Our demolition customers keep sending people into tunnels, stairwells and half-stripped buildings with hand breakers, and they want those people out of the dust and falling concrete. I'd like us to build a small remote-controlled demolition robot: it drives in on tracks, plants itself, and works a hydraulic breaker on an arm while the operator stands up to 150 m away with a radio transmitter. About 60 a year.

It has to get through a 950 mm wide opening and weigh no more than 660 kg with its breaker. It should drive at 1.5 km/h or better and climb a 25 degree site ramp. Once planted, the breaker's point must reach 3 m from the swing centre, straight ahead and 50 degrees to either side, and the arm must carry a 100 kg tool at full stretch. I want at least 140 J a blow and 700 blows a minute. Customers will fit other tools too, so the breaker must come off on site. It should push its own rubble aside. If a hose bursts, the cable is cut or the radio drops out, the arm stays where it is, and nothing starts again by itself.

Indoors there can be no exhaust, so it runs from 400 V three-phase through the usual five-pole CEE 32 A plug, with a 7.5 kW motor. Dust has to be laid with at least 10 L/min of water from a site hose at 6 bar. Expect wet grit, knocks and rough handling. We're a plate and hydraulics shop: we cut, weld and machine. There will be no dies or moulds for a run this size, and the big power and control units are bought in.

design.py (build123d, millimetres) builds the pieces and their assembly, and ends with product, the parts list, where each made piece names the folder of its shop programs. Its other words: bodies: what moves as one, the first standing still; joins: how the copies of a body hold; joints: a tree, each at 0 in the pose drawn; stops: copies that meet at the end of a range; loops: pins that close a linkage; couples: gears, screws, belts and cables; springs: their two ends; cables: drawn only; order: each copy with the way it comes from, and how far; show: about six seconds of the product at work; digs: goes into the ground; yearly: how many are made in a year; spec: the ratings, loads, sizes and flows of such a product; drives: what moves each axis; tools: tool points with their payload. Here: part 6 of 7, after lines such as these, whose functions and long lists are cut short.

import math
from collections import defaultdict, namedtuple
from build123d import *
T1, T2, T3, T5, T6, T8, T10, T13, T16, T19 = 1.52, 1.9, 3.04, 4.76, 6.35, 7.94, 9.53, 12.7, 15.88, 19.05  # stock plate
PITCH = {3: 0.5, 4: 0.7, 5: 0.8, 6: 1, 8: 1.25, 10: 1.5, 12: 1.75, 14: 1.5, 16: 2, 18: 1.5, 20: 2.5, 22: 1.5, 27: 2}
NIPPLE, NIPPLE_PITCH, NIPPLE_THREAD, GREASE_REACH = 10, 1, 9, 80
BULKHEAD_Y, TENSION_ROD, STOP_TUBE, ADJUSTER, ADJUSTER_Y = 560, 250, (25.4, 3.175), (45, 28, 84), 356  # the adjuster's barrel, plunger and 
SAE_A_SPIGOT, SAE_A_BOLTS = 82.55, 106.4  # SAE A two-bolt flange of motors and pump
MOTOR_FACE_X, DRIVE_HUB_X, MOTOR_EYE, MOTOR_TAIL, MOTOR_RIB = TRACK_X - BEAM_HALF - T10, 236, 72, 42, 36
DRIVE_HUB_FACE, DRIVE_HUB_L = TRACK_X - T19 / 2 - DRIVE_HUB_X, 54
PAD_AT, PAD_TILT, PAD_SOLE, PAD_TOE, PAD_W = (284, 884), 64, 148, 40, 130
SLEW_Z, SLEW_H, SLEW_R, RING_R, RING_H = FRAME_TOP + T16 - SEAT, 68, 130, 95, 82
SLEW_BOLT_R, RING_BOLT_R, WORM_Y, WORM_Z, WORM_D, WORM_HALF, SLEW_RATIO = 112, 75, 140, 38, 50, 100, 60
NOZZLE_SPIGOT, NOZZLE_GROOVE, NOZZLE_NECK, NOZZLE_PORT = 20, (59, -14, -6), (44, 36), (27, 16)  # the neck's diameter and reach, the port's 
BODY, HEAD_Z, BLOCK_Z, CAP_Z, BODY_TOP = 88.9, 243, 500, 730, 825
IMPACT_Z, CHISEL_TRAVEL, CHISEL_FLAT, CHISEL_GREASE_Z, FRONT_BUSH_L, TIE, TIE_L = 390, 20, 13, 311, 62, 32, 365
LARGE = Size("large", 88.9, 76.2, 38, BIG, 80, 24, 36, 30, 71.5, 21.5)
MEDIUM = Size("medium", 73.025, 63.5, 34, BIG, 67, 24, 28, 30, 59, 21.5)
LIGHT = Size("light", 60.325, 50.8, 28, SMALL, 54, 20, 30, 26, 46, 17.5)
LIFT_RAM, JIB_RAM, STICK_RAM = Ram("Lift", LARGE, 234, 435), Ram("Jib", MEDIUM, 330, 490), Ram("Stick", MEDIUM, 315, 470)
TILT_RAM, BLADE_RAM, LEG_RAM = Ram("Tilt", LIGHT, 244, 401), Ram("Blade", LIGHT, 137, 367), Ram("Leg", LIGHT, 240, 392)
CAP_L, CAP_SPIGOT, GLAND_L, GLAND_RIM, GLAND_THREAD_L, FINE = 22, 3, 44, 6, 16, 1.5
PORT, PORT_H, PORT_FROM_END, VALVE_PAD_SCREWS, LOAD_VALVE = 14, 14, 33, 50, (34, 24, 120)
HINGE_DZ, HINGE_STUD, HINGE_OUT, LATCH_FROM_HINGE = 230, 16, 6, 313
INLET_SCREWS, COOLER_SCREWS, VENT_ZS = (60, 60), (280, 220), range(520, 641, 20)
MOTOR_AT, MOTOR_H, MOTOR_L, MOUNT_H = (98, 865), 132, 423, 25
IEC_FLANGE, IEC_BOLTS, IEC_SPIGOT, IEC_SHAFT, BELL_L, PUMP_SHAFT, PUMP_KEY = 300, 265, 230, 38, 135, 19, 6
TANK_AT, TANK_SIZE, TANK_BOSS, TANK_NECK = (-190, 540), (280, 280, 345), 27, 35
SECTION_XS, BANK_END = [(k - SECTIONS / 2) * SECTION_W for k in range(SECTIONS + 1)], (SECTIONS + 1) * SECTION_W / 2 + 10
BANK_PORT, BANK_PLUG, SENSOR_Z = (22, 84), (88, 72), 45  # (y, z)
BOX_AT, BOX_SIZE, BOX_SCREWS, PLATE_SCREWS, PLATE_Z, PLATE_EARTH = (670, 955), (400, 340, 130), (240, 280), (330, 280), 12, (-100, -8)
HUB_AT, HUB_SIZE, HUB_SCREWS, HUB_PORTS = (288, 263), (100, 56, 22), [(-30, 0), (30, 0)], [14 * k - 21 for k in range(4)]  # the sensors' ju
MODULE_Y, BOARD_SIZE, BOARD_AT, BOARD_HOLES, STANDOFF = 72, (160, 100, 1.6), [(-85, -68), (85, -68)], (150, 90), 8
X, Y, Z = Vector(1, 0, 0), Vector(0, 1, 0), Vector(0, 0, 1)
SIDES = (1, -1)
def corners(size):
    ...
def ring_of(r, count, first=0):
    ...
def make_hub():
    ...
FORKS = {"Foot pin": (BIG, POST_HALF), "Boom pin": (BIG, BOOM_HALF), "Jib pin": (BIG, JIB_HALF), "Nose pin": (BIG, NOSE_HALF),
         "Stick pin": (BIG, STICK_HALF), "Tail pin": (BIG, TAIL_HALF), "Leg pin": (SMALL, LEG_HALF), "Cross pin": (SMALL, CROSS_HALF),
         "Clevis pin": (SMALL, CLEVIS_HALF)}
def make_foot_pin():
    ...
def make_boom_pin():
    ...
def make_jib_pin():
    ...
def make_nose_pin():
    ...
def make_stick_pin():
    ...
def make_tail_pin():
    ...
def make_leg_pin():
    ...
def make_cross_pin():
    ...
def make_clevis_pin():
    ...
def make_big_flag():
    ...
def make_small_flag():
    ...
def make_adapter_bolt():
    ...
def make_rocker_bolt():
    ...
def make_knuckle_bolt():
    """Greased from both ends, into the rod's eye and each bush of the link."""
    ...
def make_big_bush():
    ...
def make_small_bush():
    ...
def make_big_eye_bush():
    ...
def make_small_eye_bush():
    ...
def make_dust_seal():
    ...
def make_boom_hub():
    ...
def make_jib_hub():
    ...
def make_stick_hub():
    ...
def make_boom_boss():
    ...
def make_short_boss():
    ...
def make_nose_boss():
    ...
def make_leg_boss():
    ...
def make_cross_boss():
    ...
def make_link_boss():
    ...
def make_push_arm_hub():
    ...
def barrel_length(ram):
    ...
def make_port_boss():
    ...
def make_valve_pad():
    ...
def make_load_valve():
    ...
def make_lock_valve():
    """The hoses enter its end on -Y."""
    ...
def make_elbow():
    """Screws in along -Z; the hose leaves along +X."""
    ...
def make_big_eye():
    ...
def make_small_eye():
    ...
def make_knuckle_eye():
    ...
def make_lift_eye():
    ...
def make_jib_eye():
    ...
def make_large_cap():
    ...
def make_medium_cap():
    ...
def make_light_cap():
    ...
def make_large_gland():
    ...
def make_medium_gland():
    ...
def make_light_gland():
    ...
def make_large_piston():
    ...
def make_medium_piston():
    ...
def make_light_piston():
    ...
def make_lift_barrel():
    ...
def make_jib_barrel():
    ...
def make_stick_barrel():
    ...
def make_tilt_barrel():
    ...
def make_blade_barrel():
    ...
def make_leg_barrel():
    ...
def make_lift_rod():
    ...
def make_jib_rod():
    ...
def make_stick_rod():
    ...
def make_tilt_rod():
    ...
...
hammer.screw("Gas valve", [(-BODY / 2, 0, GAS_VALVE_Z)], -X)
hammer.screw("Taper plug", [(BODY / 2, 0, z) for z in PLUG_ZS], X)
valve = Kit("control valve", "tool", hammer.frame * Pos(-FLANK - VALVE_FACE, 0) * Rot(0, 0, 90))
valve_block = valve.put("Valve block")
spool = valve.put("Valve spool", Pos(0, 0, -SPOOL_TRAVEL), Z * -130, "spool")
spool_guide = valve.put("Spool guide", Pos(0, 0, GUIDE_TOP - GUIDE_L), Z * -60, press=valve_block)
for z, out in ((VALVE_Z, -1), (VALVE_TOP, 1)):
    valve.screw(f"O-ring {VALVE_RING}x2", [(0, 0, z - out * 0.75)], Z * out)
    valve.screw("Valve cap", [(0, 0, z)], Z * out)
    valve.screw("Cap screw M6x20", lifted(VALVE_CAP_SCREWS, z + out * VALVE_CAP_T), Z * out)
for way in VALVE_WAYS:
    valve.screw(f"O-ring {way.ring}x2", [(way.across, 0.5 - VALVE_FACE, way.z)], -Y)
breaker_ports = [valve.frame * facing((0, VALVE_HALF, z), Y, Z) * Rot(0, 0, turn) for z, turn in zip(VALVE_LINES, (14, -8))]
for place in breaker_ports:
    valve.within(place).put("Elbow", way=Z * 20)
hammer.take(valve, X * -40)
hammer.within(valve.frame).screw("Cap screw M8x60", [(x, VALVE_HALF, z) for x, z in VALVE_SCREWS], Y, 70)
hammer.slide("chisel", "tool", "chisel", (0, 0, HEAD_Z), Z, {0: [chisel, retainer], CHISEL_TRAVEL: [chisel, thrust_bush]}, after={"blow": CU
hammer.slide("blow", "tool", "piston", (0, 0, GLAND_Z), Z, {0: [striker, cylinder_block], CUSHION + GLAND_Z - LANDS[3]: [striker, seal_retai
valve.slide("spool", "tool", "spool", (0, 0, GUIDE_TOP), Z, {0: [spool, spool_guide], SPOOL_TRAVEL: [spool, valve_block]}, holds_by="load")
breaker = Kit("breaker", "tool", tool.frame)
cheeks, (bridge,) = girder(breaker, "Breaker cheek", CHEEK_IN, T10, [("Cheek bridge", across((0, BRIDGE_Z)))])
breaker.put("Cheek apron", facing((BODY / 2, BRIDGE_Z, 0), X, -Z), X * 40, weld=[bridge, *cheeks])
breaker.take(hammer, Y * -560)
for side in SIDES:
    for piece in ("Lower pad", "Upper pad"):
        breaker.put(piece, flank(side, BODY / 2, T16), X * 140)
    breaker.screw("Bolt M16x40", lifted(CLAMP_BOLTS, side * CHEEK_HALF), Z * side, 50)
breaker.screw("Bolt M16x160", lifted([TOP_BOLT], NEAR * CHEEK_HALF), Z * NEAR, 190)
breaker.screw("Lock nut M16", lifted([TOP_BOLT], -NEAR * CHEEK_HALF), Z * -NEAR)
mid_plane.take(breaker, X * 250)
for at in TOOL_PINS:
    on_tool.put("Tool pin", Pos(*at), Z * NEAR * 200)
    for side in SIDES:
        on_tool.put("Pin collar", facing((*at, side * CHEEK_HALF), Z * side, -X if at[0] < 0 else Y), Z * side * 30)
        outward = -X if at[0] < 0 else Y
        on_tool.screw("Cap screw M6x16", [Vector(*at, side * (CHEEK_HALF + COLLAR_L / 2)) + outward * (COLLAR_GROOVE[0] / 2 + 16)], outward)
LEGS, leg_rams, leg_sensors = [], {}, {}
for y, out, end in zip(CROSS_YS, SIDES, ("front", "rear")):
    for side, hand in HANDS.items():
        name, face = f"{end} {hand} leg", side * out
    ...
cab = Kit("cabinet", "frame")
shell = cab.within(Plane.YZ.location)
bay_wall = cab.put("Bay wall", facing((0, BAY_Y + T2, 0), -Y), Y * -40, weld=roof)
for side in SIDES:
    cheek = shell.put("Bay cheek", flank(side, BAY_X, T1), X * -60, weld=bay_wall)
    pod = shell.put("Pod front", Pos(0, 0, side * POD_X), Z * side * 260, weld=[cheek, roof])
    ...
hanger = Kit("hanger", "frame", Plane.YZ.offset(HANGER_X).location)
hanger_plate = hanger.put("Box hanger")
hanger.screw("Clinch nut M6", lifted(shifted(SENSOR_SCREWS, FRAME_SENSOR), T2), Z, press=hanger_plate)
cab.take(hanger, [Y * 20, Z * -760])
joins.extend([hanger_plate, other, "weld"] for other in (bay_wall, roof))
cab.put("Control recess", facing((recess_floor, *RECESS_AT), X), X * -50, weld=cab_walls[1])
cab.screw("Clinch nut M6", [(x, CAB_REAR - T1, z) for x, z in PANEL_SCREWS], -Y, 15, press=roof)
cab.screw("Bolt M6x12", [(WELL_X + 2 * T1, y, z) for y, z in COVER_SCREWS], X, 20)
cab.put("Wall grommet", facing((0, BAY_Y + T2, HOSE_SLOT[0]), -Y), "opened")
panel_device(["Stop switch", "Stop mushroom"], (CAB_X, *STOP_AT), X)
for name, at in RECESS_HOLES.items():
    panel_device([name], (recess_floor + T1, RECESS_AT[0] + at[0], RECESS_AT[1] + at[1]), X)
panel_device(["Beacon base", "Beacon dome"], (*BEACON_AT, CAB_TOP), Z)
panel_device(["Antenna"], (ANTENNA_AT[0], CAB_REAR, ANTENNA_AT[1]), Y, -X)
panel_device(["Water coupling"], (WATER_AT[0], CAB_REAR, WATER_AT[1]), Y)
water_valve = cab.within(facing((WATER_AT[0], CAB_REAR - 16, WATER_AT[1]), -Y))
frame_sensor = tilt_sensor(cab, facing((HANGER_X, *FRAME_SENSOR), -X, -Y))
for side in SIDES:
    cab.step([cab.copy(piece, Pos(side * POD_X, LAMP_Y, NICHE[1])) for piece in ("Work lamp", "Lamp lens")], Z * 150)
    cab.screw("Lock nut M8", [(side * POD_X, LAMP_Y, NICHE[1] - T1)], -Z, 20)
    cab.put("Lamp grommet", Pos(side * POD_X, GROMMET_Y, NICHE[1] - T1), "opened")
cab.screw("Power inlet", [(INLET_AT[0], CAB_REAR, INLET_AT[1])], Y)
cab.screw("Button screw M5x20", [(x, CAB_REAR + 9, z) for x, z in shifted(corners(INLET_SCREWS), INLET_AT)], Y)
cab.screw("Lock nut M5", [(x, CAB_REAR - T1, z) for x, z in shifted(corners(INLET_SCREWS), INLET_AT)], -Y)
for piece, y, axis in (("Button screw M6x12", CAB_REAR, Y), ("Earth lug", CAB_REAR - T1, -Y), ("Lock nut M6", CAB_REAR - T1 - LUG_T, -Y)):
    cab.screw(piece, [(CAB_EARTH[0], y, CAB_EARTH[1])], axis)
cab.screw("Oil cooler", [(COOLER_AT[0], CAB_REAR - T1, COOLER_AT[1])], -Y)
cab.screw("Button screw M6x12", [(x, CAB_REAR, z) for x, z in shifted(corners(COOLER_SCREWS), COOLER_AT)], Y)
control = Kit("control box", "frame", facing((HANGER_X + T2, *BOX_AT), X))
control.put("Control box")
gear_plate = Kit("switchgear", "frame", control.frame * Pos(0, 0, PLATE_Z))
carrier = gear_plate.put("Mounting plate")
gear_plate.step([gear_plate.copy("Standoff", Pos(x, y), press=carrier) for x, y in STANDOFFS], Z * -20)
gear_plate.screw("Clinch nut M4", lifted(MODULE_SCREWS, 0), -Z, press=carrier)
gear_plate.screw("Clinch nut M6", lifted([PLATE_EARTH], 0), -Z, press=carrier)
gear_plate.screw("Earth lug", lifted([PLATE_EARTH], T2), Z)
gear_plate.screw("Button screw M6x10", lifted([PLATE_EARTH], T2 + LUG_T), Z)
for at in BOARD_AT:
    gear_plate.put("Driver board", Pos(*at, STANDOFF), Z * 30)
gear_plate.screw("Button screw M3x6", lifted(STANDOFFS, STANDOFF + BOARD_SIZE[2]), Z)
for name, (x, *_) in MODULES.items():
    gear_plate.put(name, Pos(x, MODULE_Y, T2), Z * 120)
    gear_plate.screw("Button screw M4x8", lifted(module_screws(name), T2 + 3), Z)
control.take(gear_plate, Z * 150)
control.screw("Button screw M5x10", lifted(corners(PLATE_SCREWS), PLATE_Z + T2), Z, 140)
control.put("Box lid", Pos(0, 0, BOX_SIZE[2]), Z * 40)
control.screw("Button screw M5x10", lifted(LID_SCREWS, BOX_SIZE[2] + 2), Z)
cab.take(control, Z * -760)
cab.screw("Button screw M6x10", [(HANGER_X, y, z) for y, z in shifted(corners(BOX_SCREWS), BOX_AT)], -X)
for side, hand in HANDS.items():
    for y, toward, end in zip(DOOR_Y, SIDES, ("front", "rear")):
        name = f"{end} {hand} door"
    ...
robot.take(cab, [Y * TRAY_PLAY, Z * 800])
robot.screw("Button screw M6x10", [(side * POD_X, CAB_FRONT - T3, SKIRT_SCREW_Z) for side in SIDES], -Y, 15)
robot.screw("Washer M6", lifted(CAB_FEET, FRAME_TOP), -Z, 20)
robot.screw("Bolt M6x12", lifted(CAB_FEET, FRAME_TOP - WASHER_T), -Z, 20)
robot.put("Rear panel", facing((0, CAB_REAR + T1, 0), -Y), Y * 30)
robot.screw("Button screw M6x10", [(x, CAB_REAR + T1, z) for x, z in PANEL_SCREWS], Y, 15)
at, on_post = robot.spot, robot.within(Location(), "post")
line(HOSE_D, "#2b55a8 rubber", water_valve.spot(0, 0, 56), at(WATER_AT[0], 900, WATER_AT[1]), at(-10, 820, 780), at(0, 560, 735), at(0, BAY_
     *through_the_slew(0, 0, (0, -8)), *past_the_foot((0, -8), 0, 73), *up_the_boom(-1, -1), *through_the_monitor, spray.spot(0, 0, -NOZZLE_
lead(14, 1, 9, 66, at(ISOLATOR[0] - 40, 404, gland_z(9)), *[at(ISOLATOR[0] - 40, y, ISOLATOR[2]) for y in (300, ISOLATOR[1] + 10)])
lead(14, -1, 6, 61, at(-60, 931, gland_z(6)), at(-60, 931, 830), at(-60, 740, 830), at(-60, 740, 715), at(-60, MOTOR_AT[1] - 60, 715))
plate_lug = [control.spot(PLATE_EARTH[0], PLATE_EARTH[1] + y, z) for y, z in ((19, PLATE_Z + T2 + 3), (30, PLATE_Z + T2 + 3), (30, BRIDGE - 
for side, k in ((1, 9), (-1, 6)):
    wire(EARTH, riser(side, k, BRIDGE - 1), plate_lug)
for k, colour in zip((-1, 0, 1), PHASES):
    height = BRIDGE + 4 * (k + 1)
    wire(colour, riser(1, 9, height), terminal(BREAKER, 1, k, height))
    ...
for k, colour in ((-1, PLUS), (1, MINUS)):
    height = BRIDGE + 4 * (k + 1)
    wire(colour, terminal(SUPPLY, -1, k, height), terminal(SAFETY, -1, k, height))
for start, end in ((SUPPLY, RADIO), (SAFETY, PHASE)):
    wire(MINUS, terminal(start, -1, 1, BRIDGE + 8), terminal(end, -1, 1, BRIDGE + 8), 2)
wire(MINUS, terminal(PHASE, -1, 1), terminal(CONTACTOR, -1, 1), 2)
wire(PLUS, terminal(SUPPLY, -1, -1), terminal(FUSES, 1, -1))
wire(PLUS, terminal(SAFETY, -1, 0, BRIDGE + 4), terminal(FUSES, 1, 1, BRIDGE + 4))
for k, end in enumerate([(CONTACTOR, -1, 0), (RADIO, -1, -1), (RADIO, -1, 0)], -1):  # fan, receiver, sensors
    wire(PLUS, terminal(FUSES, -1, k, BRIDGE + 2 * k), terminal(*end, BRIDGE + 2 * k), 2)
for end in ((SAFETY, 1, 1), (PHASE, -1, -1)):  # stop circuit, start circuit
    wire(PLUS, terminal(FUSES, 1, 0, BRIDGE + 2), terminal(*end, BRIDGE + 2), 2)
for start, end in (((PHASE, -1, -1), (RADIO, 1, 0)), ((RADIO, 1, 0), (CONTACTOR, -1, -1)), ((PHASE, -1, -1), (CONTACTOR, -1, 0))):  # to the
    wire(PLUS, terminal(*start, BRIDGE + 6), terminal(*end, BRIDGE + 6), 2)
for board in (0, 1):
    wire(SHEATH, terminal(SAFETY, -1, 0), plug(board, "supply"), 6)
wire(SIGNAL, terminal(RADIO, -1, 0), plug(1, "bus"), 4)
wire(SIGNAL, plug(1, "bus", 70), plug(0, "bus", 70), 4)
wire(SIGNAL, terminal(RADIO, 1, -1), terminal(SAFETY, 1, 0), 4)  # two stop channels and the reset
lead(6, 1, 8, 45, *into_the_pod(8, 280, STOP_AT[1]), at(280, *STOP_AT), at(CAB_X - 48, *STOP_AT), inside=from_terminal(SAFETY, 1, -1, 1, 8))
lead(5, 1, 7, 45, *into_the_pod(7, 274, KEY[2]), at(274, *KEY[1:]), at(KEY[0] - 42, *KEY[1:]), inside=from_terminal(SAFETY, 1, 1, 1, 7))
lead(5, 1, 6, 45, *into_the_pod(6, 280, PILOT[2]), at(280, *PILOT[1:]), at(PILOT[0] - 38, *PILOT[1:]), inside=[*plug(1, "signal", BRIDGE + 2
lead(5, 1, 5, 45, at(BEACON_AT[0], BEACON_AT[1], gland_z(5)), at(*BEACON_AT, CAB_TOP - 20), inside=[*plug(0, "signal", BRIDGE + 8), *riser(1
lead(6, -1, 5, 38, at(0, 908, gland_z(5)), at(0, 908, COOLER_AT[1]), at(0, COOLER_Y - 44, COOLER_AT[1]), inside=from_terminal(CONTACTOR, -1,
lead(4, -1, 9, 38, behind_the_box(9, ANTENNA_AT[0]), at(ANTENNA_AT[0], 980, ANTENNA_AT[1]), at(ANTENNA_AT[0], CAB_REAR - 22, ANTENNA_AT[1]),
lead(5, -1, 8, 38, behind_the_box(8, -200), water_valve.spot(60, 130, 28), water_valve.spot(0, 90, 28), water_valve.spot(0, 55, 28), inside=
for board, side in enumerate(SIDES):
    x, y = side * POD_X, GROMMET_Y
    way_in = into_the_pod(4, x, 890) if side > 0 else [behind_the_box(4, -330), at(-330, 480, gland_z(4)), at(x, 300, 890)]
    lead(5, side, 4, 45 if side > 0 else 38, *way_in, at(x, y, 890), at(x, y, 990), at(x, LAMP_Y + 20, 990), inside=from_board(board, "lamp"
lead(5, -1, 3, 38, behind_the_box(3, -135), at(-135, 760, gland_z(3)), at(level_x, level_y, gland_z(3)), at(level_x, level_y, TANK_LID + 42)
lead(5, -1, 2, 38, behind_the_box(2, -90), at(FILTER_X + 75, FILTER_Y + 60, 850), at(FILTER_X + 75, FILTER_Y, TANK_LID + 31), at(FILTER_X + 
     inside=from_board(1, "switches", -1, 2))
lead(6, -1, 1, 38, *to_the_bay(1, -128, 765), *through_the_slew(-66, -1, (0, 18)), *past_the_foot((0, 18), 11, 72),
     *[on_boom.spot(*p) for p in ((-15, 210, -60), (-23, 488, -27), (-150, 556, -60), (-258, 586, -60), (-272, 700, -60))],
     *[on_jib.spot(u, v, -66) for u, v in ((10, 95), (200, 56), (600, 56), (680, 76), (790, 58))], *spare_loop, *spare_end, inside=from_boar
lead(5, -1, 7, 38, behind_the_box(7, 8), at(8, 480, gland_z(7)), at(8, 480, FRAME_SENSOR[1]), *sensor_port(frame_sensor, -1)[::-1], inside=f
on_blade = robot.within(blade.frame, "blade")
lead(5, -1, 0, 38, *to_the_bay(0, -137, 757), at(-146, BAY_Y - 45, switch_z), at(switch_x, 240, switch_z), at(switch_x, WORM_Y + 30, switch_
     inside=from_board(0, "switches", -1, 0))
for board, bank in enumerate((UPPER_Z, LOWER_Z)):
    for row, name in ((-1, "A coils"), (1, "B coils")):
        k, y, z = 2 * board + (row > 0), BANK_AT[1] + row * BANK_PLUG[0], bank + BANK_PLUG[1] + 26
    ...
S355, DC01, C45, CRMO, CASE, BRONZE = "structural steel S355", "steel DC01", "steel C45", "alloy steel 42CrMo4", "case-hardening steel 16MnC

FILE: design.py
YELLOW, BLACK, GREY, ZINC = "#ffa200 paint", "#1b1b1e paint", "#4b4b50 paint", "zinc steel"
RAMS, SIZES = (LIFT_RAM, JIB_RAM, STICK_RAM, TILT_RAM, BLADE_RAM, LEG_RAM), (LARGE, MEDIUM, LIGHT)
MADE = [
    (S355, BLACK, "Frame wall, Cross plate, Upper rib, Lower rib, Cross cap, Cable arm, Cross tube, Deck bearer, Slew pad, Clevis ear, Cross boss, Beam side, Inner beam side, Beam top, Bulkhead, Motor plate, Motor rib, "
                  "Guide rail, Swing stop, Idler wheel, Idler hub, Yoke arm, Yoke back, Spring seat, Stop tube, "
                  "Leg plate, Leg outer web, Leg inner web, Leg boss, Push arm, Push arm hub, Blade ear, Post base, Post cheek, Post web, Post brace, Post tail, Cylinder guard, "
                  "Lower pad, Upper pad, Big eye, Small eye, Knuckle eye, Lift eye, Jib eye, Port boss, Valve pad, Black sensor pad, Valve shelf, Tank floor, Tank lid, Tank front, Tank back, Tank boss, Tank baffle, Hatch ring, Hatch cover, Leg hub"),
    (S355, BLACK, ", ".join([f"{ram.name} barrel" for ram in RAMS] + [f"{size.name.title()} cap" for size in SIZES])),
    (S355, GREY, "Mouldboard, Blade box, Outer box, Blade end"),
    (S355, "#9a918c paint", "Foot pad"),
    (S355, YELLOW, "Deck, Boom side, Boom front, Boom back, Boom hub, Boom boss, Boss rib, Short boss, Jib side, Jib top, Jib bottom, Jib hub, Nose plate, Nose boss, Coupler lug, "
                   "Monitor pipe, Monitor barrel, Monitor boss, Sensor pad, Saddle, Saddle gusset, Stick side, Stick back, Stick belly, Stick hub, Hub, Tilt ear, Rocker, Link bar, Link web, "
                   "Link boss, Adapter side, Adapter web, Nut stop, Breaker cheek, Cheek bridge, Cheek apron"),
    ("stainless steel 304", "#c8603c paint", "Nozzle, Nozzle vane"),
    (S355, ZINC, "Big flag, Small flag, End washer, Latch cam, Pin collar"),
    (DC01, YELLOW, "Control wall, Plain wall, Pod front, Roof, Bay cheek, Bay wall, Well wall, Hatch wall, Well cover, Rear panel, Well lid, Box hanger, Cabinet foot, Control recess, Door, Door post"),
    ("galvanised steel DX51D", ZINC, "Mounting plate"),
    ("wear steel 450 HB", GREY, "Cutting edge"),
    ("wear steel 450 HB", BLACK, "Sprocket"),
    (C45, BLACK, "Drive hub, Bottom roller"),
    (C45, "steel", "Roller axle, Idler axle"),
    ("stainless steel 304", "stainless steel", "Axle spacer"),
    (CRMO, "steel", "Tool pin, " + ", ".join(FORKS)),
    ("ductile iron", BLACK, ", ".join(f"{size.name.title()} gland" for size in SIZES)),
    (C45, "chrome", ", ".join(f"{ram.name} rod" for ram in RAMS)),
    ("ductile iron", "steel", ", ".join(f"{size.name.title()} piston" for size in SIZES)),
    (CRMO, "blackened steel", "Adapter bolt, Rocker bolt, Knuckle bolt, Chisel, Retaining pin, Valve block, Valve cap, Seal retainer"),
    (CRMO, BLACK, "Front head, Breaker cylinder, Back head"),
    (CASE, "steel", "Breaker piston, Valve spool, Spool guide, Front bush, Upper bush, Thrust bush"),
    (BRONZE, "bronze", "Big bush, Small bush, Big eye bush, Small eye bush"),
    ("spring steel", "blackened steel", "Recoil spring"),
    ("FR4", "green", "Driver board"),
]


def thread(male, d, start, way, length, pitch=None):
    return {"male": male, "d": d, "pitch": pitch or PITCH[d], "from": listed(Vector(start)), "to": listed(Vector(start) + way * length)}


def stub(d, length, pitch=None):
    return [thread(True, d, (0, 0, 0), -Z, length, pitch)]


def sockets(d, points, way, length):
    return [thread(False, d, point, way, length) for point in points]


def bought(name, finish, material, grams, threads=None):
    return {"bought": name, "finish": finish, "material": material, "grams": grams, **({"threads": threads} if threads else {})}


pieces = {name: {"folder": name.lower().replace(" ", "_"), "material": material, "finish": finish} for material, finish, names in MADE for name in names.split(", ")}
for name, folder in (("Leg hub", "hub"), ("Sensor pad", "valve_pad"), ("Black sensor pad", "valve_pad")):
    pieces[name]["folder"] = folder
for ram in RAMS:
    pieces[f"{ram.name} barrel"]["threads"] = [thread(False, ram.size.gland, (0, 0, barrel_length(ram)), -Z, GLAND_THREAD_L - 3, FINE)]
    pieces[f"{ram.name} rod"]["threads"] = [thread(True, ram.size.piston, (0, 0, 1), Z, ram.size.piston_l - 4, FINE)]
pieces["Front head"]["threads"] = sockets(10, lifted(TIES, BLOCK_Z), -Z, 24)
for size in SIZES:
    pieces[f"{size.name.title()} gland"]["threads"] = [thread(True, size.gland, (0, 0, -3), -Z, GLAND_THREAD_L - 4, FINE)]
    pieces[f"{size.name.title()} piston"]["threads"] = [thread(False, size.piston, (0, 0, 0), Z, size.piston_l - 3, FINE)]

STANDARDS = {"Cap screw": "ISO4762", "Button screw": "ISO7380", "Countersunk screw": "ISO10642", "Bolt": "ISO4017", "Set screw": "ISO4026", "Stud": "ROD", "Dowel": "ISO2338",
             "Clinch nut": "CLINCH", "Washer": "ISO7089", "Lock nut": "ISO7040", "O-ring": "ORING"}
BREAKER_SEALS = {"Step seal": "PTFE step seal with NBR energiser, 15 m/s", "Cup seal": "polyurethane U-cup seal", "Gas seal": "polyurethane gas seal"}

for name in places:
    kind, _, size = name.rpartition(" ")
    if kind in STANDARDS:
        pieces[name] = {"bought": f"{STANDARDS[kind]} {size}", **({"finish": "blackened steel"} if name in ("Bolt M16x40", "Bolt M16x160", "Lock nut M16", "Lock nut M20") else {})}
    elif kind in ("Piston seal", "Rod seal", "Wiper"):
        pieces[name] = bought(f"hydraulic {kind.lower()} {size} mm, NBR", "black rubber", "rubber NBR", 6)
    elif kind in BREAKER_SEALS:
        pieces[name] = bought(f"{BREAKER_SEALS[kind]}, {size} mm, for hydraulic breakers", "black rubber", "rubber NBR" if kind == "Step seal" else "TPU", 6)
    elif kind == "Expander plug":
        pieces[name] = bought(f"expander plug {size} mm", ZINC, "steel", round(int(size) ** 3 / 200, 1))
    elif kind == "Back-up ring":
        pieces[name] = bought(f"back-up ring for a {size} mm bore, NBR 90 Shore", "black rubber", "rubber NBR", 1)
pieces[f"Stud M10x{TIE_L}"]["material"] = CRMO  # class 10.9

SLEW_UNIT, SWING_UNIT = "slew drive, worm gearbox 60:1 on a four-point ball ring, with geared limit switch for both ends and the middle", "orbital hydraulic motor 50 cc"
TRAVEL_UNIT, ADJUSTER_UNIT = "orbital hydraulic motor 275 cc with brake valve and spring-applied disc brake 450 N m", "track adjuster, grease cylinder 28 x 40 with nipple"
MOTOR_UNIT, PUMP_UNIT = "induction motor 7.5 kW 400 V 15 A 1450 rpm, IEC 132M B35, aluminium frame", "gear pump 18 cc, SAE A flange"
LAMP_UNIT, BEACON_UNIT, STOP_UNIT = "LED work lamp 24 V 27 W", "LED beacon 24 V 3 W", "emergency stop button, two NC contacts, 24 V"
HINGE_UNIT, LATCH_UNIT = "cabinet hinge with studs", "quarter-turn cabinet latch with detent"
PANEL_NECK, TANK_STUB = stub(22, 14), stub(TANK_BOSS, 15)
pieces |= {
    "Inner ring": {"bought": "BEARING 6204"}, "Outer ring": {"bought": "BEARING 6204"},
    "Standoff": {"bought": f"STANDOFF M3x{STANDOFF}"}, "Latch nut": {"bought": "ISO4035 M16x1"},
    "Panel nut": bought("panel nut M22 x 1.5", "black plastic", "PA6", 3, sockets(22, [(0, 0, 0)], Z, 6)),
    "Grease nipple": bought("grease nipple DIN 71412 M10 x 1", ZINC, "steel", 6, stub(NIPPLE, 5.5, NIPPLE_PITCH)),
    "Dust seal": bought("pin dust seal 30 x 40 x 4", "black rubber", "rubber NBR", 4),
    "Elbow": bought("hydraulic elbow, M14 x 1.5 taper", ZINC, "steel", 50, stub(PORT, 7)),
    "Load valve": bought("double counterbalance valve 19 MPa", BLACK, "steel", 650, sockets(PORT, [(0, s * (LOAD_VALVE[2] / 2 - 12), LOAD_VALVE[1]) for s in SIDES], -Z, 10)),
    "Lock valve": bought("double pilot-operated check valve with throttles, 25 MPa", BLACK, "aluminium", 350),
    "Coupler": bought("flat-face quick coupler 3/8 in, with hose tail", ZINC, "steel", 320, stub(18, 14)),
    "Hose clamp": bought("hose clamp DIN 3015 for four 16 mm hoses", "#4c5a60 plastic", "PP", 60),
    "Wall grommet": bought("edge grommet for 2 mm sheet", "black rubber", "rubber EPDM", 35),
    "Deck grommet": bought("edge grommet for 3 mm sheet", "black rubber", "rubber EPDM", 25),
    "Bay grommet": bought("edge grommet for 3 mm sheet", "black rubber", "rubber EPDM", 20),
    "Boom grommet": bought("edge grommet for 5 mm sheet", "black rubber", "rubber NBR", 20),
    "Hatch gasket": bought("flange gasket 160 x 114 x 2, six holes", "black rubber", "rubber NBR", 25),
    "Door seal": bought("self-adhesive EPDM foam strip 20 x 3", "black rubber", "foam", 5),
    "Lamp grommet": bought("cable grommet 5 x 10", "black rubber", "rubber EPDM", 1),
    "Earth lug": bought("serrated earth lug M6 for 4 mm2", "tin", "copper", 2),
    "Taper plug": bought("taper plug DIN 906 M10 x 1", ZINC, "steel", 4, stub(NIPPLE, 8, NIPPLE_PITCH)),
    "Spring pin 6x16": bought("slotted spring pin ISO 8752 6 x 16", "blackened steel", "spring steel", 2),
    "Tie nut": bought("all-metal lock nut ISO 7042 M10, class 10", "blackened steel", "steel", 12, sockets(10, [(0, 0, 0)], Z, 10)),
    "Gas valve": bought("nitrogen charging valve M12 with bonded seal", ZINC, "steel", 30, stub(12, 12)),
    "Rubber track": bought("rubber track belt 180 x 72 x 38", "#2e2a28 rubber", "rubber NR", 28750),
    "Travel motor": bought(TRAVEL_UNIT, BLACK, "cast iron", 11800),
    "Adjuster barrel": bought(ADJUSTER_UNIT, BLACK, "steel", 720, sockets(16, [(0, 0, ADJUSTER[2])], -Z, 16)),
    "Adjuster plunger": bought(ADJUSTER_UNIT, "chrome", "steel", 340, stub(16, 12)),
    "Shaft seal": bought("double-lip shaft seal 25 x 47 x 5", "black rubber", "rubber NBR", 10),
    "Travel shaft": bought(TRAVEL_UNIT, "steel", "steel", 900, sockets(10, [(0, 0, DRIVE_HUB_X - MOTOR_FACE_X + DRIVE_HUB_L - 1)], -Z, 24)),
    "Slew housing": bought(SLEW_UNIT, "#f4581c paint", "ductile iron", 12000, sockets(12, ring_of(SLEW_BOLT_R, 6), Z, 22)
                           + sockets(10, [(WORM_HALF + 12, WORM_Y + s * SAE_A_BOLTS / 2, WORM_Z) for s in SIDES], -X, 12)),
    "Slew ring": bought(SLEW_UNIT, BLACK, "steel", 8000, sockets(12, lifted(ring_of(RING_BOLT_R, 6, 30), RING_H), -Z, 24)),
    "Slew worm": bought(SLEW_UNIT, "steel", "steel", 2000),
    "Swing motor": bought(SWING_UNIT, BLACK, "cast iron", 4300), "Swing shaft": bought(SWING_UNIT, "steel", "steel", 400),
    "Motor": bought(MOTOR_UNIT, "#2d5c9a paint", "aluminium", 45600), "Motor shaft": bought(MOTOR_UNIT, "steel", "steel", 3400),
    "Pump": bought(PUMP_UNIT, "aluminium", "aluminium", 3300), "Pump shaft": bought(PUMP_UNIT, "steel", "steel", 200),
    "Coupling": bought("jaw coupling 190 N m, steel hubs, keyed bores 38 and 19 mm", "blackened steel", "steel", 2000),
    "Bell housing": bought("bell housing IEC 132 to SAE A", "aluminium", "aluminium", 2400, sockets(12, ring_of(IEC_BOLTS / 2, 4, 45), Z, 16)
                           + sockets(10, lifted(ring_of(SAE_A_BOLTS / 2, 2), BELL_L), -Z, 18)),
    "Motor mount": bought("rubber-metal mount 40 x 25, M10 studs", "black", "steel", 110, stub(10, 18) + [thread(True, 10, (0, 0, MOUNT_H), Z, 28)]),
    "Return filter": bought("spin-on return filter 10 micron with clogging switch", "#d98a1e paint", "steel", 1300, TANK_STUB),
    "Filler breather": bought("filler breather M27", "black plastic", "PA6", 90, TANK_STUB),
    "Level switch": bought("oil level and temperature switch 24 V", "black plastic", "PA6", 160, TANK_STUB),
    "Suction strainer": bought("suction strainer on a dip tube, with swivel elbow and 25 mm hose tail", ZINC, "steel", 400, TANK_STUB),
    "Sight glass": bought("oil sight glass M27", "aluminium", "aluminium", 35, TANK_STUB),
    "Drain plug": bought("magnetic drain plug M27 with sealing ring", ZINC, "steel", 120, TANK_STUB),
    "Valve bank": bought("proportional valve bank, 7 sections with load-holding checks, 24 V 0.8 A coils, relief 16 MPa", "#70757a paint", "aluminium", 10500,
                         sockets(PORT, [(BANK_END, 0, SENSOR_Z)], -X, 10)),
    "Pressure sensor": bought("pressure sensor 25 MPa, 24 V", "stainless steel", "stainless steel 304", 60, stub(PORT, 9)),
    "Oil cooler": bought("oil cooler with fan 24 V 80 W", BLACK, "aluminium", 4200, sockets(6, corners(COOLER_SCREWS), Z, 14)),
    "Control box": bought("enclosure 400 x 340 x 130, IP65, with glands and brass inserts", "#c9cbc8 plastic", "PC", 1700, sockets(6, corners(BOX_SCREWS), Z, 10)
                          + sockets(5, lifted(corners(PLATE_SCREWS), PLATE_Z) + lifted(LID_SCREWS, BOX_SIZE[2]), -Z, 10)),
    "Box lid": bought("clear lid for enclosure 400 x 340", "clear", "PC", 400),
    "Earth-leakage breaker": bought("earth-leakage breaker with overcurrent trip 400 V 20 A 30 mA, four poles, shrouded terminals", "white plastic", "PA6", 450),
    "Contactor": bought("contactor 400 V 18 A with overload relay and two auxiliary contacts, coil 24 V, shrouded terminals", "#55585c plastic", "PA6", 600),
    "Phase relay": bought("phase monitoring relay 400 V", "white plastic", "PA6", 130),
    "Safety relay": bought("two-channel safety relay 24 V with monitored reset", "yellow plastic", "PA6", 200),
    "Power supply": bought("power supply 400 V to 24 V 15 A 360 W", "aluminium", "aluminium", 1000),
    "Fuse block": bought("fuse block 32 V with five blade fuses: 5 A, three of 2 A and 1 A", "#55585c plastic", "PA6", 110),
    "Radio receiver": bought("radio receiver 433 MHz, 200 m, CAN master with stop, reset, start and water relays, 24 V", "orange plastic", "PA6", 300),
    "Work lamp": bought(LAMP_UNIT, BLACK, "aluminium", 480, stub(8, 14)), "Lamp lens": bought(LAMP_UNIT, "#dcdde2 plastic", "PC", 25),
    "Beacon base": bought(BEACON_UNIT, "white plastic", "ABS", 110, PANEL_NECK), "Beacon dome": bought(BEACON_UNIT, "#ee1630 plastic", "PC", 50),
    "Stop switch": bought(STOP_UNIT, "black plastic", "PA6", 60, PANEL_NECK), "Stop mushroom": bought(STOP_UNIT, "red plastic", "PA6", 15),
    "Isolator": bought("rotary isolator switch 400 V 25 A, with terminal cover", "#b3241c plastic", "PA6", 120, PANEL_NECK),
    "Key switch": bought("key switch 24 V", "chrome", "zinc", 70, PANEL_NECK),
    "Pilot lamp": bought("pilot lamp 24 V 0.5 W", "white plastic", "PC", 25, PANEL_NECK),
    "Water coupling": bought("bulkhead water coupling 1/2 in", "brass", "brass", 90, PANEL_NECK + [thread(True, 20, (0, 0, -14), -Z, 12, FINE)]),
    "Water valve": bought("solenoid water valve 1/2 in with strainer, normally closed, 24 V 8 W", "brass", "brass", 420, [thread(False, 20, (0, 0, 0), Z, 11, FINE)]),
    "Hose tail": bought("hose tail M27 x 2 with bonded seal and pressed ferrule, for 3/8 in water hose", "brass", "brass", 110, stub(NOZZLE_PORT[0], 12)),
    "Pipe grommet": bought("open grommet 21 x 25 for 3 mm wall", "black rubber", "rubber EPDM", 3),
    "Spray tip": bought("flat-fan spray tip 2 mm, M10 x 1", "brass", "brass", 10, stub(NIPPLE, 7, NIPPLE_PITCH)),
    "Tilt sensor": bought("CAN tilt sensor 24 V 1 W, IP67", "black plastic", "PBT-GF30", 70),
    "Sensor hub": bought("CAN junction box with eight keyed sockets, 24 V 4 A, IP67", "black plastic", "PBT-GF30", 140, sockets(6, HUB_SCREWS, Z, 10)),
    "Antenna": bought("antenna 433 MHz", "black plastic", "ABS", 60, PANEL_NECK),
    "Power inlet": bought("appliance inlet CEE 400 V 32 A, five poles, with terminal cover", "red plastic", "PA6", 260),
    "Hinge base": bought(HINGE_UNIT, "#5a4030 paint", "zinc", 45, [thread(True, 5, (-HINGE_STUD, -HINGE_OUT, 0), -Y, 9)]),
    "Hinge leaf": bought(HINGE_UNIT, "#5a4030 paint", "zinc", 40, [thread(True, 5, (HINGE_STUD, -HINGE_OUT, 0), -Y, 9)]),
    "Latch body": bought(LATCH_UNIT, "#3a2a24 paint", "zinc", 70, stub(16, LATCH_L - 0.2, 1)),
    "Latch handle": bought(LATCH_UNIT, "#3a2a24 paint", "zinc", 60, sockets(4, [(0, 0, -LATCH_L - 0.1 - T3)], Z, 10)),
}


def copies(piece, name):
    return [place * piece for place in places[name]]


if __name__ == "__main__":
    assembly = Compound(children=[
        *copies(make_frame_wall(), "Frame wall"),  # Frame wall
        *copies(make_cross_tube(), "Cross tube"),  # Cross tube
        *copies(make_deck_bearer(), "Deck bearer"),  # Deck bearer
        *copies(make_cross_plate(), "Cross plate"),  # Cross plate
        *copies(make_hub(), "Leg hub"),  # Leg hub
        *copies(make_cross_boss(), "Cross boss"),  # Cross boss
        *copies(make_upper_rib(), "Upper rib"),  # Upper rib
        *copies(make_lower_rib(), "Lower rib"),  # Lower rib
        *copies(make_slew_pad(), "Slew pad"),  # Slew pad
        *copies(make_swing_stop(), "Swing stop"),  # Swing stop
        *copies(make_cross_cap(), "Cross cap"),  # Cross cap
        *copies(make_cable_arm(), "Cable arm"),  # Cable arm
        *copies(make_clevis_ear(), "Clevis ear"),  # Clevis ear
        *copies(make_beam_side(), "Beam side"),  # Beam side
        *copies(make_inner_beam_side(), "Inner beam side"),  # Inner beam side
        *copies(make_beam_top(), "Beam top"),  # Beam top
        *copies(make_bulkhead(), "Bulkhead"),  # Bulkhead
        *copies(make_guide_rail(), "Guide rail"),  # Guide rail
        *copies(make_motor_plate(), "Motor plate"),  # Motor plate
        *copies(make_motor_rib(), "Motor rib"),  # Motor rib
        *copies(make_yoke_back(), "Yoke back"),  # Yoke back
        *copies(make_yoke_arm(), "Yoke arm"),  # Yoke arm
        *copies(make_idler_hub(), "Idler hub"),  # Idler hub
        *copies(make_idler_wheel(), "Idler wheel"),  # Idler wheel
        *copies(make_idler_axle(), "Idler axle"),  # Idler axle
        *copies(make_outer_ring(), "Outer ring"),  # Outer ring
        *copies(make_inner_ring(), "Inner ring"),  # Inner ring
        *copies(make_axle_spacer(), "Axle spacer"),  # Axle spacer
        *copies(make_shaft_seal(), "Shaft seal"),  # Shaft seal
        *copies(make_countersunk_screw(10, 25), "Countersunk screw M10x25"),  # Countersunk screw M10x25
        *copies(make_adjuster_plunger(), "Adjuster plunger"),  # Adjuster plunger
        *copies(make_adjuster_barrel(), "Adjuster barrel"),  # Adjuster barrel
        *copies(make_stud(16, 250), "Stud M16x250"),  # Stud M16x250
        *copies(make_spring_seat(), "Spring seat"),  # Spring seat
        *copies(make_stop_tube(), "Stop tube"),  # Stop tube
        *copies(make_recoil_spring(), "Recoil spring"),  # Recoil spring
        *copies(make_lock_nut(16), "Lock nut M16"),  # Lock nut M16
        *copies(make_bottom_roller(), "Bottom roller"),  # Bottom roller
        *copies(make_roller_axle(), "Roller axle"),  # Roller axle
        *copies(make_bolt(10, 20), "Bolt M10x20"),  # Bolt M10x20
        *copies(make_travel_motor(), "Travel motor"),  # Travel motor
        *copies(make_travel_shaft(), "Travel shaft"),  # Travel shaft
        *copies(make_cap_screw(12, 45), "Cap screw M12x45"),  # Cap screw M12x45
        *copies(make_lock_nut(12), "Lock nut M12"),  # Lock nut M12
        *copies(make_drive_hub(), "Drive hub"),  # Drive hub
        *copies(make_sprocket(), "Sprocket"),  # Sprocket
        *copies(make_cap_screw(10, 30), "Cap screw M10x30"),  # Cap screw M10x30
        *copies(make_end_washer(), "End washer"),  # End washer
        *copies(make_bolt(10, 25), "Bolt M10x25"),  # Bolt M10x25
        *copies(make_rubber_track(), "Rubber track"),  # Rubber track
        *copies(make_mouldboard(), "Mouldboard"),  # Mouldboard
        *copies(make_blade_box(), "Blade box"),  # Blade box
        *copies(make_outer_box(), "Outer box"),  # Outer box
        *copies(make_cutting_edge(), "Cutting edge"),  # Cutting edge
        *copies(make_blade_end(), "Blade end"),  # Blade end
        *copies(make_blade_ear(), "Blade ear"),  # Blade ear
        *copies(make_push_arm(), "Push arm"),  # Push arm
        *copies(make_push_arm_hub(), "Push arm hub"),  # Push arm hub
        *copies(make_small_eye_bush(), "Small eye bush"),  # Small eye bush
        *copies(make_blade_barrel(), "Blade barrel"),  # Blade barrel
        *copies(make_light_cap(), "Light cap"),  # Light cap
        *copies(make_port_boss(), "Port boss"),  # Port boss
        *copies(make_valve_pad(), "Valve pad"),  # Valve pad
        *copies(make_blade_rod(), "Blade rod"),  # Blade rod
        *copies(make_small_eye(), "Small eye"),  # Small eye
        *copies(make_light_gland(), "Light gland"),  # Light gland
        *copies(make_rod_seal(28), "Rod seal 28"),  # Rod seal 28
        *copies(make_wiper(28), "Wiper 28"),  # Wiper 28
        *copies(make_back_up_ring(50.8), "Back-up ring 50.8"),  # Back-up ring 50.8
        *copies(make_o_ring(46, 3), "O-ring 46x3"),  # O-ring 46x3
        *copies(make_o_ring(17.5, 2), "O-ring 17.5x2"),  # O-ring 17.5x2
        *copies(make_light_piston(), "Light piston"),  # Light piston
        *copies(make_piston_seal(50.8), "Piston seal 50.8"),  # Piston seal 50.8
        *copies(make_elbow(), "Elbow"),  # Elbow
        *copies(make_lock_valve(), "Lock valve"),  # Lock valve
        *copies(make_cap_screw(6, 25), "Cap screw M6x25"),  # Cap screw M6x25
        *copies(make_clevis_pin(), "Clevis pin"),  # Clevis pin
        *copies(make_small_flag(), "Small flag"),  # Small flag
        *copies(make_grease_nipple(), "Grease nipple"),  # Grease nipple
        *copies(make_cap_screw(5, 10), "Cap screw M5x10"),  # Cap screw M5x10
        *copies(make_deck(), "Deck"),  # Deck
        *copies(make_clinch_nut(6), "Clinch nut M6"),  # Clinch nut M6
        *copies(make_deck_grommet(), "Deck grommet"),  # Deck grommet
        *copies(make_bay_grommet(), "Bay grommet"),  # Bay grommet
        *copies(make_motor_mount(), "Motor mount"),  # Motor mount
        *copies(make_lock_nut(10), "Lock nut M10"),  # Lock nut M10
        *copies(make_motor(), "Motor"),  # Motor
        *copies(make_motor_shaft(), "Motor shaft"),  # Motor shaft
        *copies(make_coupling(), "Coupling"),  # Coupling
        *copies(make_bell_housing(), "Bell housing"),  # Bell housing
        *copies(make_bolt(12, 30), "Bolt M12x30"),  # Bolt M12x30
        *copies(make_pump(), "Pump"),  # Pump
        *copies(make_pump_shaft(), "Pump shaft"),  # Pump shaft
        *copies(make_cap_screw(10, 25), "Cap screw M10x25"),  # Cap screw M10x25
        *copies(make_tank_floor(), "Tank floor"),  # Tank floor
        *copies(make_tank_front(), "Tank front"),  # Tank front
        *copies(make_tank_back(), "Tank back"),  # Tank back
        *copies(make_tank_baffle(), "Tank baffle"),  # Tank baffle
        *copies(make_tank_lid(), "Tank lid"),  # Tank lid
        *copies(make_tank_boss(), "Tank boss"),  # Tank boss
        *copies(make_hatch_ring(), "Hatch ring"),  # Hatch ring
        *copies(make_return_filter(), "Return filter"),  # Return filter
        *copies(make_filler_breather(), "Filler breather"),  # Filler breather
        *copies(make_level_switch(), "Level switch"),  # Level switch
        *copies(make_sight_glass(), "Sight glass"),  # Sight glass
        *copies(make_suction_strainer(), "Suction strainer"),  # Suction strainer
        *copies(make_drain_plug(), "Drain plug"),  # Drain plug
        *copies(make_hatch_gasket(), "Hatch gasket"),  # Hatch gasket
        *copies(make_hatch_cover(), "Hatch cover"),  # Hatch cover
        *copies(make_cap_screw(6, 12), "Cap screw M6x12"),  # Cap screw M6x12
        *copies(make_valve_bank(), "Valve bank"),  # Valve bank
        *copies(make_pressure_sensor(), "Pressure sensor"),  # Pressure sensor
        *copies(make_valve_shelf(), "Valve shelf"),  # Valve shelf
        *copies(make_earth_lug(), "Earth lug"),  # Earth lug
        *copies(make_cap_screw(6, 10), "Cap screw M6x10"),  # Cap screw M6x10
        *copies(make_cap_screw(8, 20), "Cap screw M8x20"),  # Cap screw M8x20
        *copies(make_lock_nut(8), "Lock nut M8"),  # Lock nut M8
        *copies(make_dowel(12, 24), "Dowel 12x24"),  # Dowel 12x24
        *copies(make_slew_housing(), "Slew housing"),  # Slew housing
        *copies(make_slew_ring(), "Slew ring"),  # Slew ring
        *copies(make_slew_worm(), "Slew worm"),  # Slew worm
        *copies(make_cap_screw(12, 30), "Cap screw M12x30"),  # Cap screw M12x30
        *copies(make_swing_motor(), "Swing motor"),  # Swing motor
        *copies(make_swing_shaft(), "Swing shaft"),  # Swing shaft
        *copies(make_post_base(), "Post base"),  # Post base
        *copies(make_post_tail(), "Post tail"),  # Post tail
        *copies(make_post_web(), "Post web"),  # Post web
        *copies(make_post_brace(), "Post brace"),  # Post brace
        *copies(make_post_cheek(), "Post cheek"),  # Post cheek
        *copies(make_cap_screw(12, 35), "Cap screw M12x35"),  # Cap screw M12x35
        *copies(make_boom_side(), "Boom side"),  # Boom side
        *copies(make_boom_front(), "Boom front"),  # Boom front
        *copies(make_boom_back(), "Boom back"),  # Boom back
        *copies(make_boom_grommet(), "Boom grommet"),  # Boom grommet
        *copies(make_boom_hub(), "Boom hub"),  # Boom hub
        *copies(make_boom_boss(), "Boom boss"),  # Boom boss
        *copies(make_boss_rib(), "Boss rib"),  # Boss rib
        *copies(make_short_boss(), "Short boss"),  # Short boss
        *copies(make_valve_pad(), "Sensor pad"),  # Sensor pad
        *copies(make_valve_pad(), "Black sensor pad"),  # Black sensor pad
        *copies(make_sensor_hub(), "Sensor hub"),  # Sensor hub
        *copies(make_big_bush(), "Big bush"),  # Big bush
        *copies(make_dust_seal(), "Dust seal"),  # Dust seal
        *copies(make_tilt_sensor(), "Tilt sensor"),  # Tilt sensor
        *copies(make_lift_barrel(), "Lift barrel"),  # Lift barrel
        *copies(make_large_cap(), "Large cap"),  # Large cap
        *copies(make_lift_rod(), "Lift rod"),  # Lift rod
        *copies(make_big_eye(), "Big eye"),  # Big eye
        *copies(make_big_eye_bush(), "Big eye bush"),  # Big eye bush
        *copies(make_lift_eye(), "Lift eye"),  # Lift eye
        *copies(make_large_gland(), "Large gland"),  # Large gland
        *copies(make_rod_seal(38), "Rod seal 38"),  # Rod seal 38
        *copies(make_wiper(38), "Wiper 38"),  # Wiper 38
        *copies(make_back_up_ring(76.2), "Back-up ring 76.2"),  # Back-up ring 76.2
        *copies(make_o_ring(71.5, 3), "O-ring 71.5x3"),  # O-ring 71.5x3
        *copies(make_o_ring(21.5, 2), "O-ring 21.5x2"),  # O-ring 21.5x2
        *copies(make_large_piston(), "Large piston"),  # Large piston
        *copies(make_piston_seal(76.2), "Piston seal 76.2"),  # Piston seal 76.2
        *copies(make_load_valve(), "Load valve"),  # Load valve
        *copies(make_tail_pin(), "Tail pin"),  # Tail pin
        *copies(make_big_flag(), "Big flag"),  # Big flag
        *copies(make_foot_pin(), "Foot pin"),  # Foot pin
        *copies(make_boom_pin(), "Boom pin"),  # Boom pin
        *copies(make_jib_side(), "Jib side"),  # Jib side
        *copies(make_jib_top(), "Jib top"),  # Jib top
        *copies(make_jib_bottom(), "Jib bottom"),  # Jib bottom
        *copies(make_jib_hub(), "Jib hub"),  # Jib hub
        *copies(make_nose_plate(), "Nose plate"),  # Nose plate
        *copies(make_nose_boss(), "Nose boss"),  # Nose boss
        *copies(make_coupler_lug(), "Coupler lug"),  # Coupler lug
        *copies(make_saddle(), "Saddle"),  # Saddle
        *copies(make_saddle_gusset(), "Saddle gusset"),  # Saddle gusset
        *copies(make_monitor_pipe(), "Monitor pipe"),  # Monitor pipe
        *copies(make_monitor_barrel(), "Monitor barrel"),  # Monitor barrel
        *copies(make_nozzle(), "Nozzle"),  # Nozzle
        *copies(make_nozzle_vane(), "Nozzle vane"),  # Nozzle vane
        *copies(make_monitor_boss(), "Monitor boss"),  # Monitor boss
        *copies(make_spray_tip(), "Spray tip"),  # Spray tip
        *copies(make_hose_tail(), "Hose tail"),  # Hose tail
        *copies(make_pipe_grommet(), "Pipe grommet"),  # Pipe grommet
        *copies(make_set_screw(6, 8), "Set screw M6x8"),  # Set screw M6x8
        *copies(make_coupler(), "Coupler"),  # Coupler
        *copies(make_hose_clamp(), "Hose clamp"),  # Hose clamp
        *copies(make_bolt(6, 30), "Bolt M6x30"),  # Bolt M6x30
        *copies(make_jib_barrel(), "Jib barrel"),  # Jib barrel
        *copies(make_medium_cap(), "Medium cap"),  # Medium cap
        *copies(make_jib_rod(), "Jib rod"),  # Jib rod
        *copies(make_jib_eye(), "Jib eye"),  # Jib eye
        *copies(make_medium_gland(), "Medium gland"),  # Medium gland
        *copies(make_rod_seal(34), "Rod seal 34"),  # Rod seal 34
        *copies(make_wiper(34), "Wiper 34"),  # Wiper 34
        *copies(make_back_up_ring(63.5), "Back-up ring 63.5"),  # Back-up ring 63.5
        *copies(make_o_ring(59, 3), "O-ring 59x3"),  # O-ring 59x3
        *copies(make_medium_piston(), "Medium piston"),  # Medium piston
        *copies(make_piston_seal(63.5), "Piston seal 63.5"),  # Piston seal 63.5
        *copies(make_jib_pin(), "Jib pin"),  # Jib pin
        *copies(make_stick_side(), "Stick side"),  # Stick side
        *copies(make_stick_back(), "Stick back"),  # Stick back
        *copies(make_stick_belly(), "Stick belly"),  # Stick belly
        *copies(make_stick_hub(), "Stick hub"),  # Stick hub
        *copies(make_hub(), "Hub"),  # Hub
        *copies(make_tilt_ear(), "Tilt ear"),  # Tilt ear
        *copies(make_small_bush(), "Small bush"),  # Small bush
        *copies(make_tilt_barrel(), "Tilt barrel"),  # Tilt barrel
        *copies(make_tilt_rod(), "Tilt rod"),  # Tilt rod
        *copies(make_knuckle_eye(), "Knuckle eye"),  # Knuckle eye
        *copies(make_stick_barrel(), "Stick barrel"),  # Stick barrel
        *copies(make_stick_rod(), "Stick rod"),  # Stick rod
        *copies(make_nose_pin(), "Nose pin"),  # Nose pin
        *copies(make_stick_pin(), "Stick pin"),  # Stick pin
        *copies(make_link_bar(), "Link bar"),  # Link bar
        *copies(make_link_web(), "Link web"),  # Link web
        *copies(make_link_boss(), "Link boss"),  # Link boss
        *copies(make_rocker(), "Rocker"),  # Rocker
        *copies(make_rocker_bolt(), "Rocker bolt"),  # Rocker bolt
        *copies(make_lock_nut(20), "Lock nut M20"),  # Lock nut M20
        *copies(make_cylinder_guard(), "Cylinder guard"),  # Cylinder guard
        *copies(make_button_screw(5, 8), "Button screw M5x8"),  # Button screw M5x8
        *copies(make_knuckle_bolt(), "Knuckle bolt"),  # Knuckle bolt
        *copies(make_set_screw(6, 12), "Set screw M6x12"),  # Set screw M6x12
        *copies(make_adapter_side(), "Adapter side"),  # Adapter side
        *copies(make_adapter_web(), "Adapter web"),  # Adapter web
        *copies(make_nut_stop(), "Nut stop"),  # Nut stop
        *copies(make_adapter_bolt(), "Adapter bolt"),  # Adapter bolt
        *copies(make_front_head(), "Front head"),  # Front head
        *copies(make_front_bush(), "Front bush"),  # Front bush
        *copies(make_upper_bush(), "Upper bush"),  # Upper bush
        *copies(make_thrust_bush(), "Thrust bush"),  # Thrust bush
        *copies(make_chisel(), "Chisel"),  # Chisel
        *copies(make_retaining_pin(), "Retaining pin"),  # Retaining pin
        *copies(make_set_screw(8, 12), "Set screw M8x12"),  # Set screw M8x12
        *copies(make_breaker_cylinder(), "Breaker cylinder"),  # Breaker cylinder
        *copies(make_expander_plug(10), "Expander plug 10"),  # Expander plug 10
        *copies(make_spring_pin(6, 16), "Spring pin 6x16"),  # Spring pin 6x16
        *copies(make_expander_plug(4), "Expander plug 4"),  # Expander plug 4
        *copies(make_rod_seal(40), "Cup seal 40"),  # Cup seal 40
        *copies(make_rod_seal(40), "Step seal 40"),  # Step seal 40
        *copies(make_wiper(40), "Wiper 40"),  # Wiper 40
        *copies(make_breaker_piston(), "Breaker piston"),  # Breaker piston
        *copies(make_seal_retainer(), "Seal retainer"),  # Seal retainer
        *copies(make_rod_seal(38), "Step seal 38"),  # Step seal 38
        *copies(make_rod_seal(38), "Cup seal 38"),  # Cup seal 38
        *copies(make_rod_seal(38), "Gas seal 38"),  # Gas seal 38
        *copies(make_o_ring(47, 3), "O-ring 47x3"),  # O-ring 47x3
        *copies(make_stud(10, 365), "Stud M10x365"),  # Stud M10x365
        *copies(make_o_ring(54, 2.5), "O-ring 54x2.5"),  # O-ring 54x2.5
        *copies(make_back_head(), "Back head"),  # Back head
        *copies(make_nut(10, 16, 10), "Tie nut"),  # Tie nut
        *copies(make_gas_valve(), "Gas valve"),  # Gas valve
        *copies(make_taper_plug(), "Taper plug"),  # Taper plug
        *copies(make_valve_block(), "Valve block"),  # Valve block
        *copies(make_valve_spool(), "Valve spool"),  # Valve spool
        *copies(make_spool_guide(), "Spool guide"),  # Spool guide
        *copies(make_o_ring(28, 2), "O-ring 28x2"),  # O-ring 28x2
        *copies(make_valve_cap(), "Valve cap"),  # Valve cap
        *copies(make_cap_screw(6, 20), "Cap screw M6x20"),  # Cap screw M6x20
        *copies(make_o_ring(15, 2), "O-ring 15x2"),  # O-ring 15x2
        *copies(make_o_ring(19, 2), "O-ring 19x2"),  # O-ring 19x2
        *copies(make_o_ring(11, 2), "O-ring 11x2"),  # O-ring 11x2
        *copies(make_cap_screw(8, 60), "Cap screw M8x60"),  # Cap screw M8x60
        *copies(make_breaker_cheek(), "Breaker cheek"),  # Breaker cheek
        *copies(make_cheek_bridge(), "Cheek bridge"),  # Cheek bridge
        *copies(make_cheek_apron(), "Cheek apron"),  # Cheek apron
        *copies(make_lower_pad(), "Lower pad"),  # Lower pad
        *copies(make_upper_pad(), "Upper pad"),  # Upper pad
        *copies(make_bolt(16, 40), "Bolt M16x40"),  # Bolt M16x40
        *copies(make_bolt(16, 160), "Bolt M16x160"),  # Bolt M16x160
        *copies(make_tool_pin(), "Tool pin"),  # Tool pin

        *copies(make_pin_collar(), "Pin collar"),  # Pin collar
        *copies(make_cap_screw(6, 16), "Cap screw M6x16"),  # Cap screw M6x16
        *copies(make_leg_barrel(), "Leg barrel"),  # Leg barrel
        *copies(make_leg_rod(), "Leg rod"),  # Leg rod
        *copies(make_cross_pin(), "Cross pin"),  # Cross pin
        *copies(make_leg_plate(), "Leg plate"),  # Leg plate
        *copies(make_leg_outer_web(), "Leg outer web"),  # Leg outer web
        *copies(make_leg_inner_web(), "Leg inner web"),  # Leg inner web
        *copies(make_leg_boss(), "Leg boss"),  # Leg boss
        *copies(make_foot_pad(), "Foot pad"),  # Foot pad
        *copies(make_leg_pin(), "Leg pin"),  # Leg pin
        *copies(make_roof(), "Roof"),  # Roof
        *copies(make_bay_wall(), "Bay wall"),  # Bay wall
        *copies(make_bay_cheek(), "Bay cheek"),  # Bay cheek
        *copies(make_pod_front(), "Pod front"),  # Pod front
        *copies(make_well_wall(), "Well wall"),  # Well wall
        *copies(make_hatch_wall(), "Hatch wall"),  # Hatch wall
        *copies(make_well_cover(), "Well cover"),  # Well cover
        *copies(make_rear_panel(), "Rear panel"),  # Rear panel
        *copies(make_well_lid(), "Well lid"),  # Well lid
        *copies(make_control_wall(), "Control wall"),  # Control wall
        *copies(make_door_post(), "Door post"),  # Door post
        *copies(make_door_seal(), "Door seal"),  # Door seal
        *copies(make_cabinet_foot(), "Cabinet foot"),  # Cabinet foot
        *copies(make_plain_wall(), "Plain wall"),  # Plain wall
        *copies(make_box_hanger(), "Box hanger"),  # Box hanger
        *copies(make_control_recess(), "Control recess"),  # Control recess
        *copies(make_wall_grommet(), "Wall grommet"),  # Wall grommet
        *copies(make_stop_switch(), "Stop switch"),  # Stop switch
        *copies(make_stop_mushroom(), "Stop mushroom"),  # Stop mushroom
        *copies(make_nut(22, 27, 6), "Panel nut"),  # Panel nut
        *copies(make_isolator(), "Isolator"),  # Isolator
        *copies(make_key_switch(), "Key switch"),  # Key switch
        *copies(make_pilot_lamp(), "Pilot lamp"),  # Pilot lamp
        *copies(make_beacon_base(), "Beacon base"),  # Beacon base
        *copies(make_beacon_dome(), "Beacon dome"),  # Beacon dome
        *copies(make_antenna(), "Antenna"),  # Antenna
        *copies(make_water_coupling(), "Water coupling"),  # Water coupling
        *copies(make_water_valve(), "Water valve"),  # Water valve
        *copies(make_work_lamp(), "Work lamp"),  # Work lamp
        *copies(make_lamp_lens(), "Lamp lens"),  # Lamp lens
        *copies(make_lamp_grommet(), "Lamp grommet"),  # Lamp grommet
        *copies(make_power_inlet(), "Power inlet"),  # Power inlet
        *copies(make_button_screw(5, 20), "Button screw M5x20"),  # Button screw M5x20
        *copies(make_lock_nut(5), "Lock nut M5"),  # Lock nut M5
        *copies(make_button_screw(6, 12), "Button screw M6x12"),  # Button screw M6x12
        *copies(make_lock_nut(6), "Lock nut M6"),  # Lock nut M6
        *copies(make_oil_cooler(), "Oil cooler"),  # Oil cooler
        *copies(make_control_box(), "Control box"),  # Control box
        *copies(make_mounting_plate(), "Mounting plate"),  # Mounting plate
        *copies(make_standoff(), "Standoff"),  # Standoff
        *copies(make_clinch_nut(4), "Clinch nut M4"),  # Clinch nut M4
        *copies(make_button_screw(6, 10), "Button screw M6x10"),  # Button screw M6x10
        *copies(make_driver_board(), "Driver board"),  # Driver board
        *copies(make_button_screw(3, 6), "Button screw M3x6"),  # Button screw M3x6
        *copies(make_module("Earth-leakage breaker"), "Earth-leakage breaker"),  # Earth-leakage breaker
        *copies(make_button_screw(4, 8), "Button screw M4x8"),  # Button screw M4x8
        *copies(make_module("Contactor"), "Contactor"),  # Contactor
        *copies(make_module("Phase relay"), "Phase relay"),  # Phase relay
        *copies(make_module("Safety relay"), "Safety relay"),  # Safety relay
        *copies(make_module("Power supply"), "Power supply"),  # Power supply
        *copies(make_module("Fuse block"), "Fuse block"),  # Fuse block
        *copies(make_module("Radio receiver"), "Radio receiver"),  # Radio receiver
        *copies(make_button_screw(5, 10), "Button screw M5x10"),  # Button screw M5x10
        *copies(make_box_lid(), "Box lid"),  # Box lid
        *copies(make_door(), "Door"),  # Door
        *copies(make_latch_body(), "Latch body"),  # Latch body
        *copies(make_latch_handle(), "Latch handle"),  # Latch handle
        *copies(make_nut(16, 24, 8), "Latch nut"),  # Latch nut
        *copies(make_latch_cam(), "Latch cam"),  # Latch cam
        *copies(make_cap_screw(4, 8), "Cap screw M4x8"),  # Cap screw M4x8
        *copies(make_hinge_leaf(), "Hinge leaf"),  # Hinge leaf
        *copies(make_hinge_base(), "Hinge base"),  # Hinge base
        *copies(make_washer(6), "Washer M6"),  # Washer M6
        *copies(make_bolt(6, 12), "Bolt M6x12"),  # Bolt M6x12
    ])


def moved(**angles):
    """Joint values for a pose; the angle of an axis becomes the stroke of its cylinder."""
    moves = [strokes[name](angle) if name in strokes else {name: angle} for name, angle in angles.items()]
    return {joint: value for move in moves for joint, value in move.items()}


def pose(seconds, **angles):
    return {"move": moved(**angles), "seconds": seconds}


# Parked, the arm leans back between the pods and the breaker stands before the blade: it unfolds before it swings or curls.
# Tilt sensors on boom, jib, stick, blade and each leg, read against the cabinet's, lock out what would tip the machine or crush it; a sensor that falls silent locks as well.
#   Until all four legs and the blade are down, the swing stays in the middle and the wrist within 1100 of the swing axis (850 with the rated tool, chosen on the transmitter):
#     at any angle of the tool the centre of mass then stays 44 (20) behind the idlers. Legs and blade rise only with the arm inside these limits.
#   The swing runs only with the boom 32 degrees forward or more, and the boom comes further back only with the swing in the middle.
# Folded, it stands 17 degrees nose down (13 with the rated tool) and over 30 nose up: steep ramps and stairs are taken with the arm uphill.
PROPPED, UNFOLDED, FOLDED = {leg: 180 - PAD_TILT for leg in LEGS}, dict(boom=-32, jib=42, stick=45, tool=35), dict(boom=12, jib=10, stick=-8, tool=-60)
TOUCH_DOWN = 103.5
FIRST = {"swing": moved(**PROPPED, **UNFOLDED), "jib stroke": moved(stick=60), "tilt stroke": moved(stick=60)}
joints = [{**joint, "after": FIRST[joint["name"]]} if joint["name"] in FIRST else joint for joint in joints]

product = {
    "name": "Remote-controlled demolition robot",
    "yearly": 60,
    "pieces": pieces,
    "bodies": bodies,
    "joins": joins,
    "joints": joints,
    "loops": loops,
    "stops": stops,
    "couples": couples,
    "springs": springs,
    "drives": drives,
    "tools": [{"on": "Adapter side-1", "at": on_tool.point(-30, 940), "payload_kg": 100}],
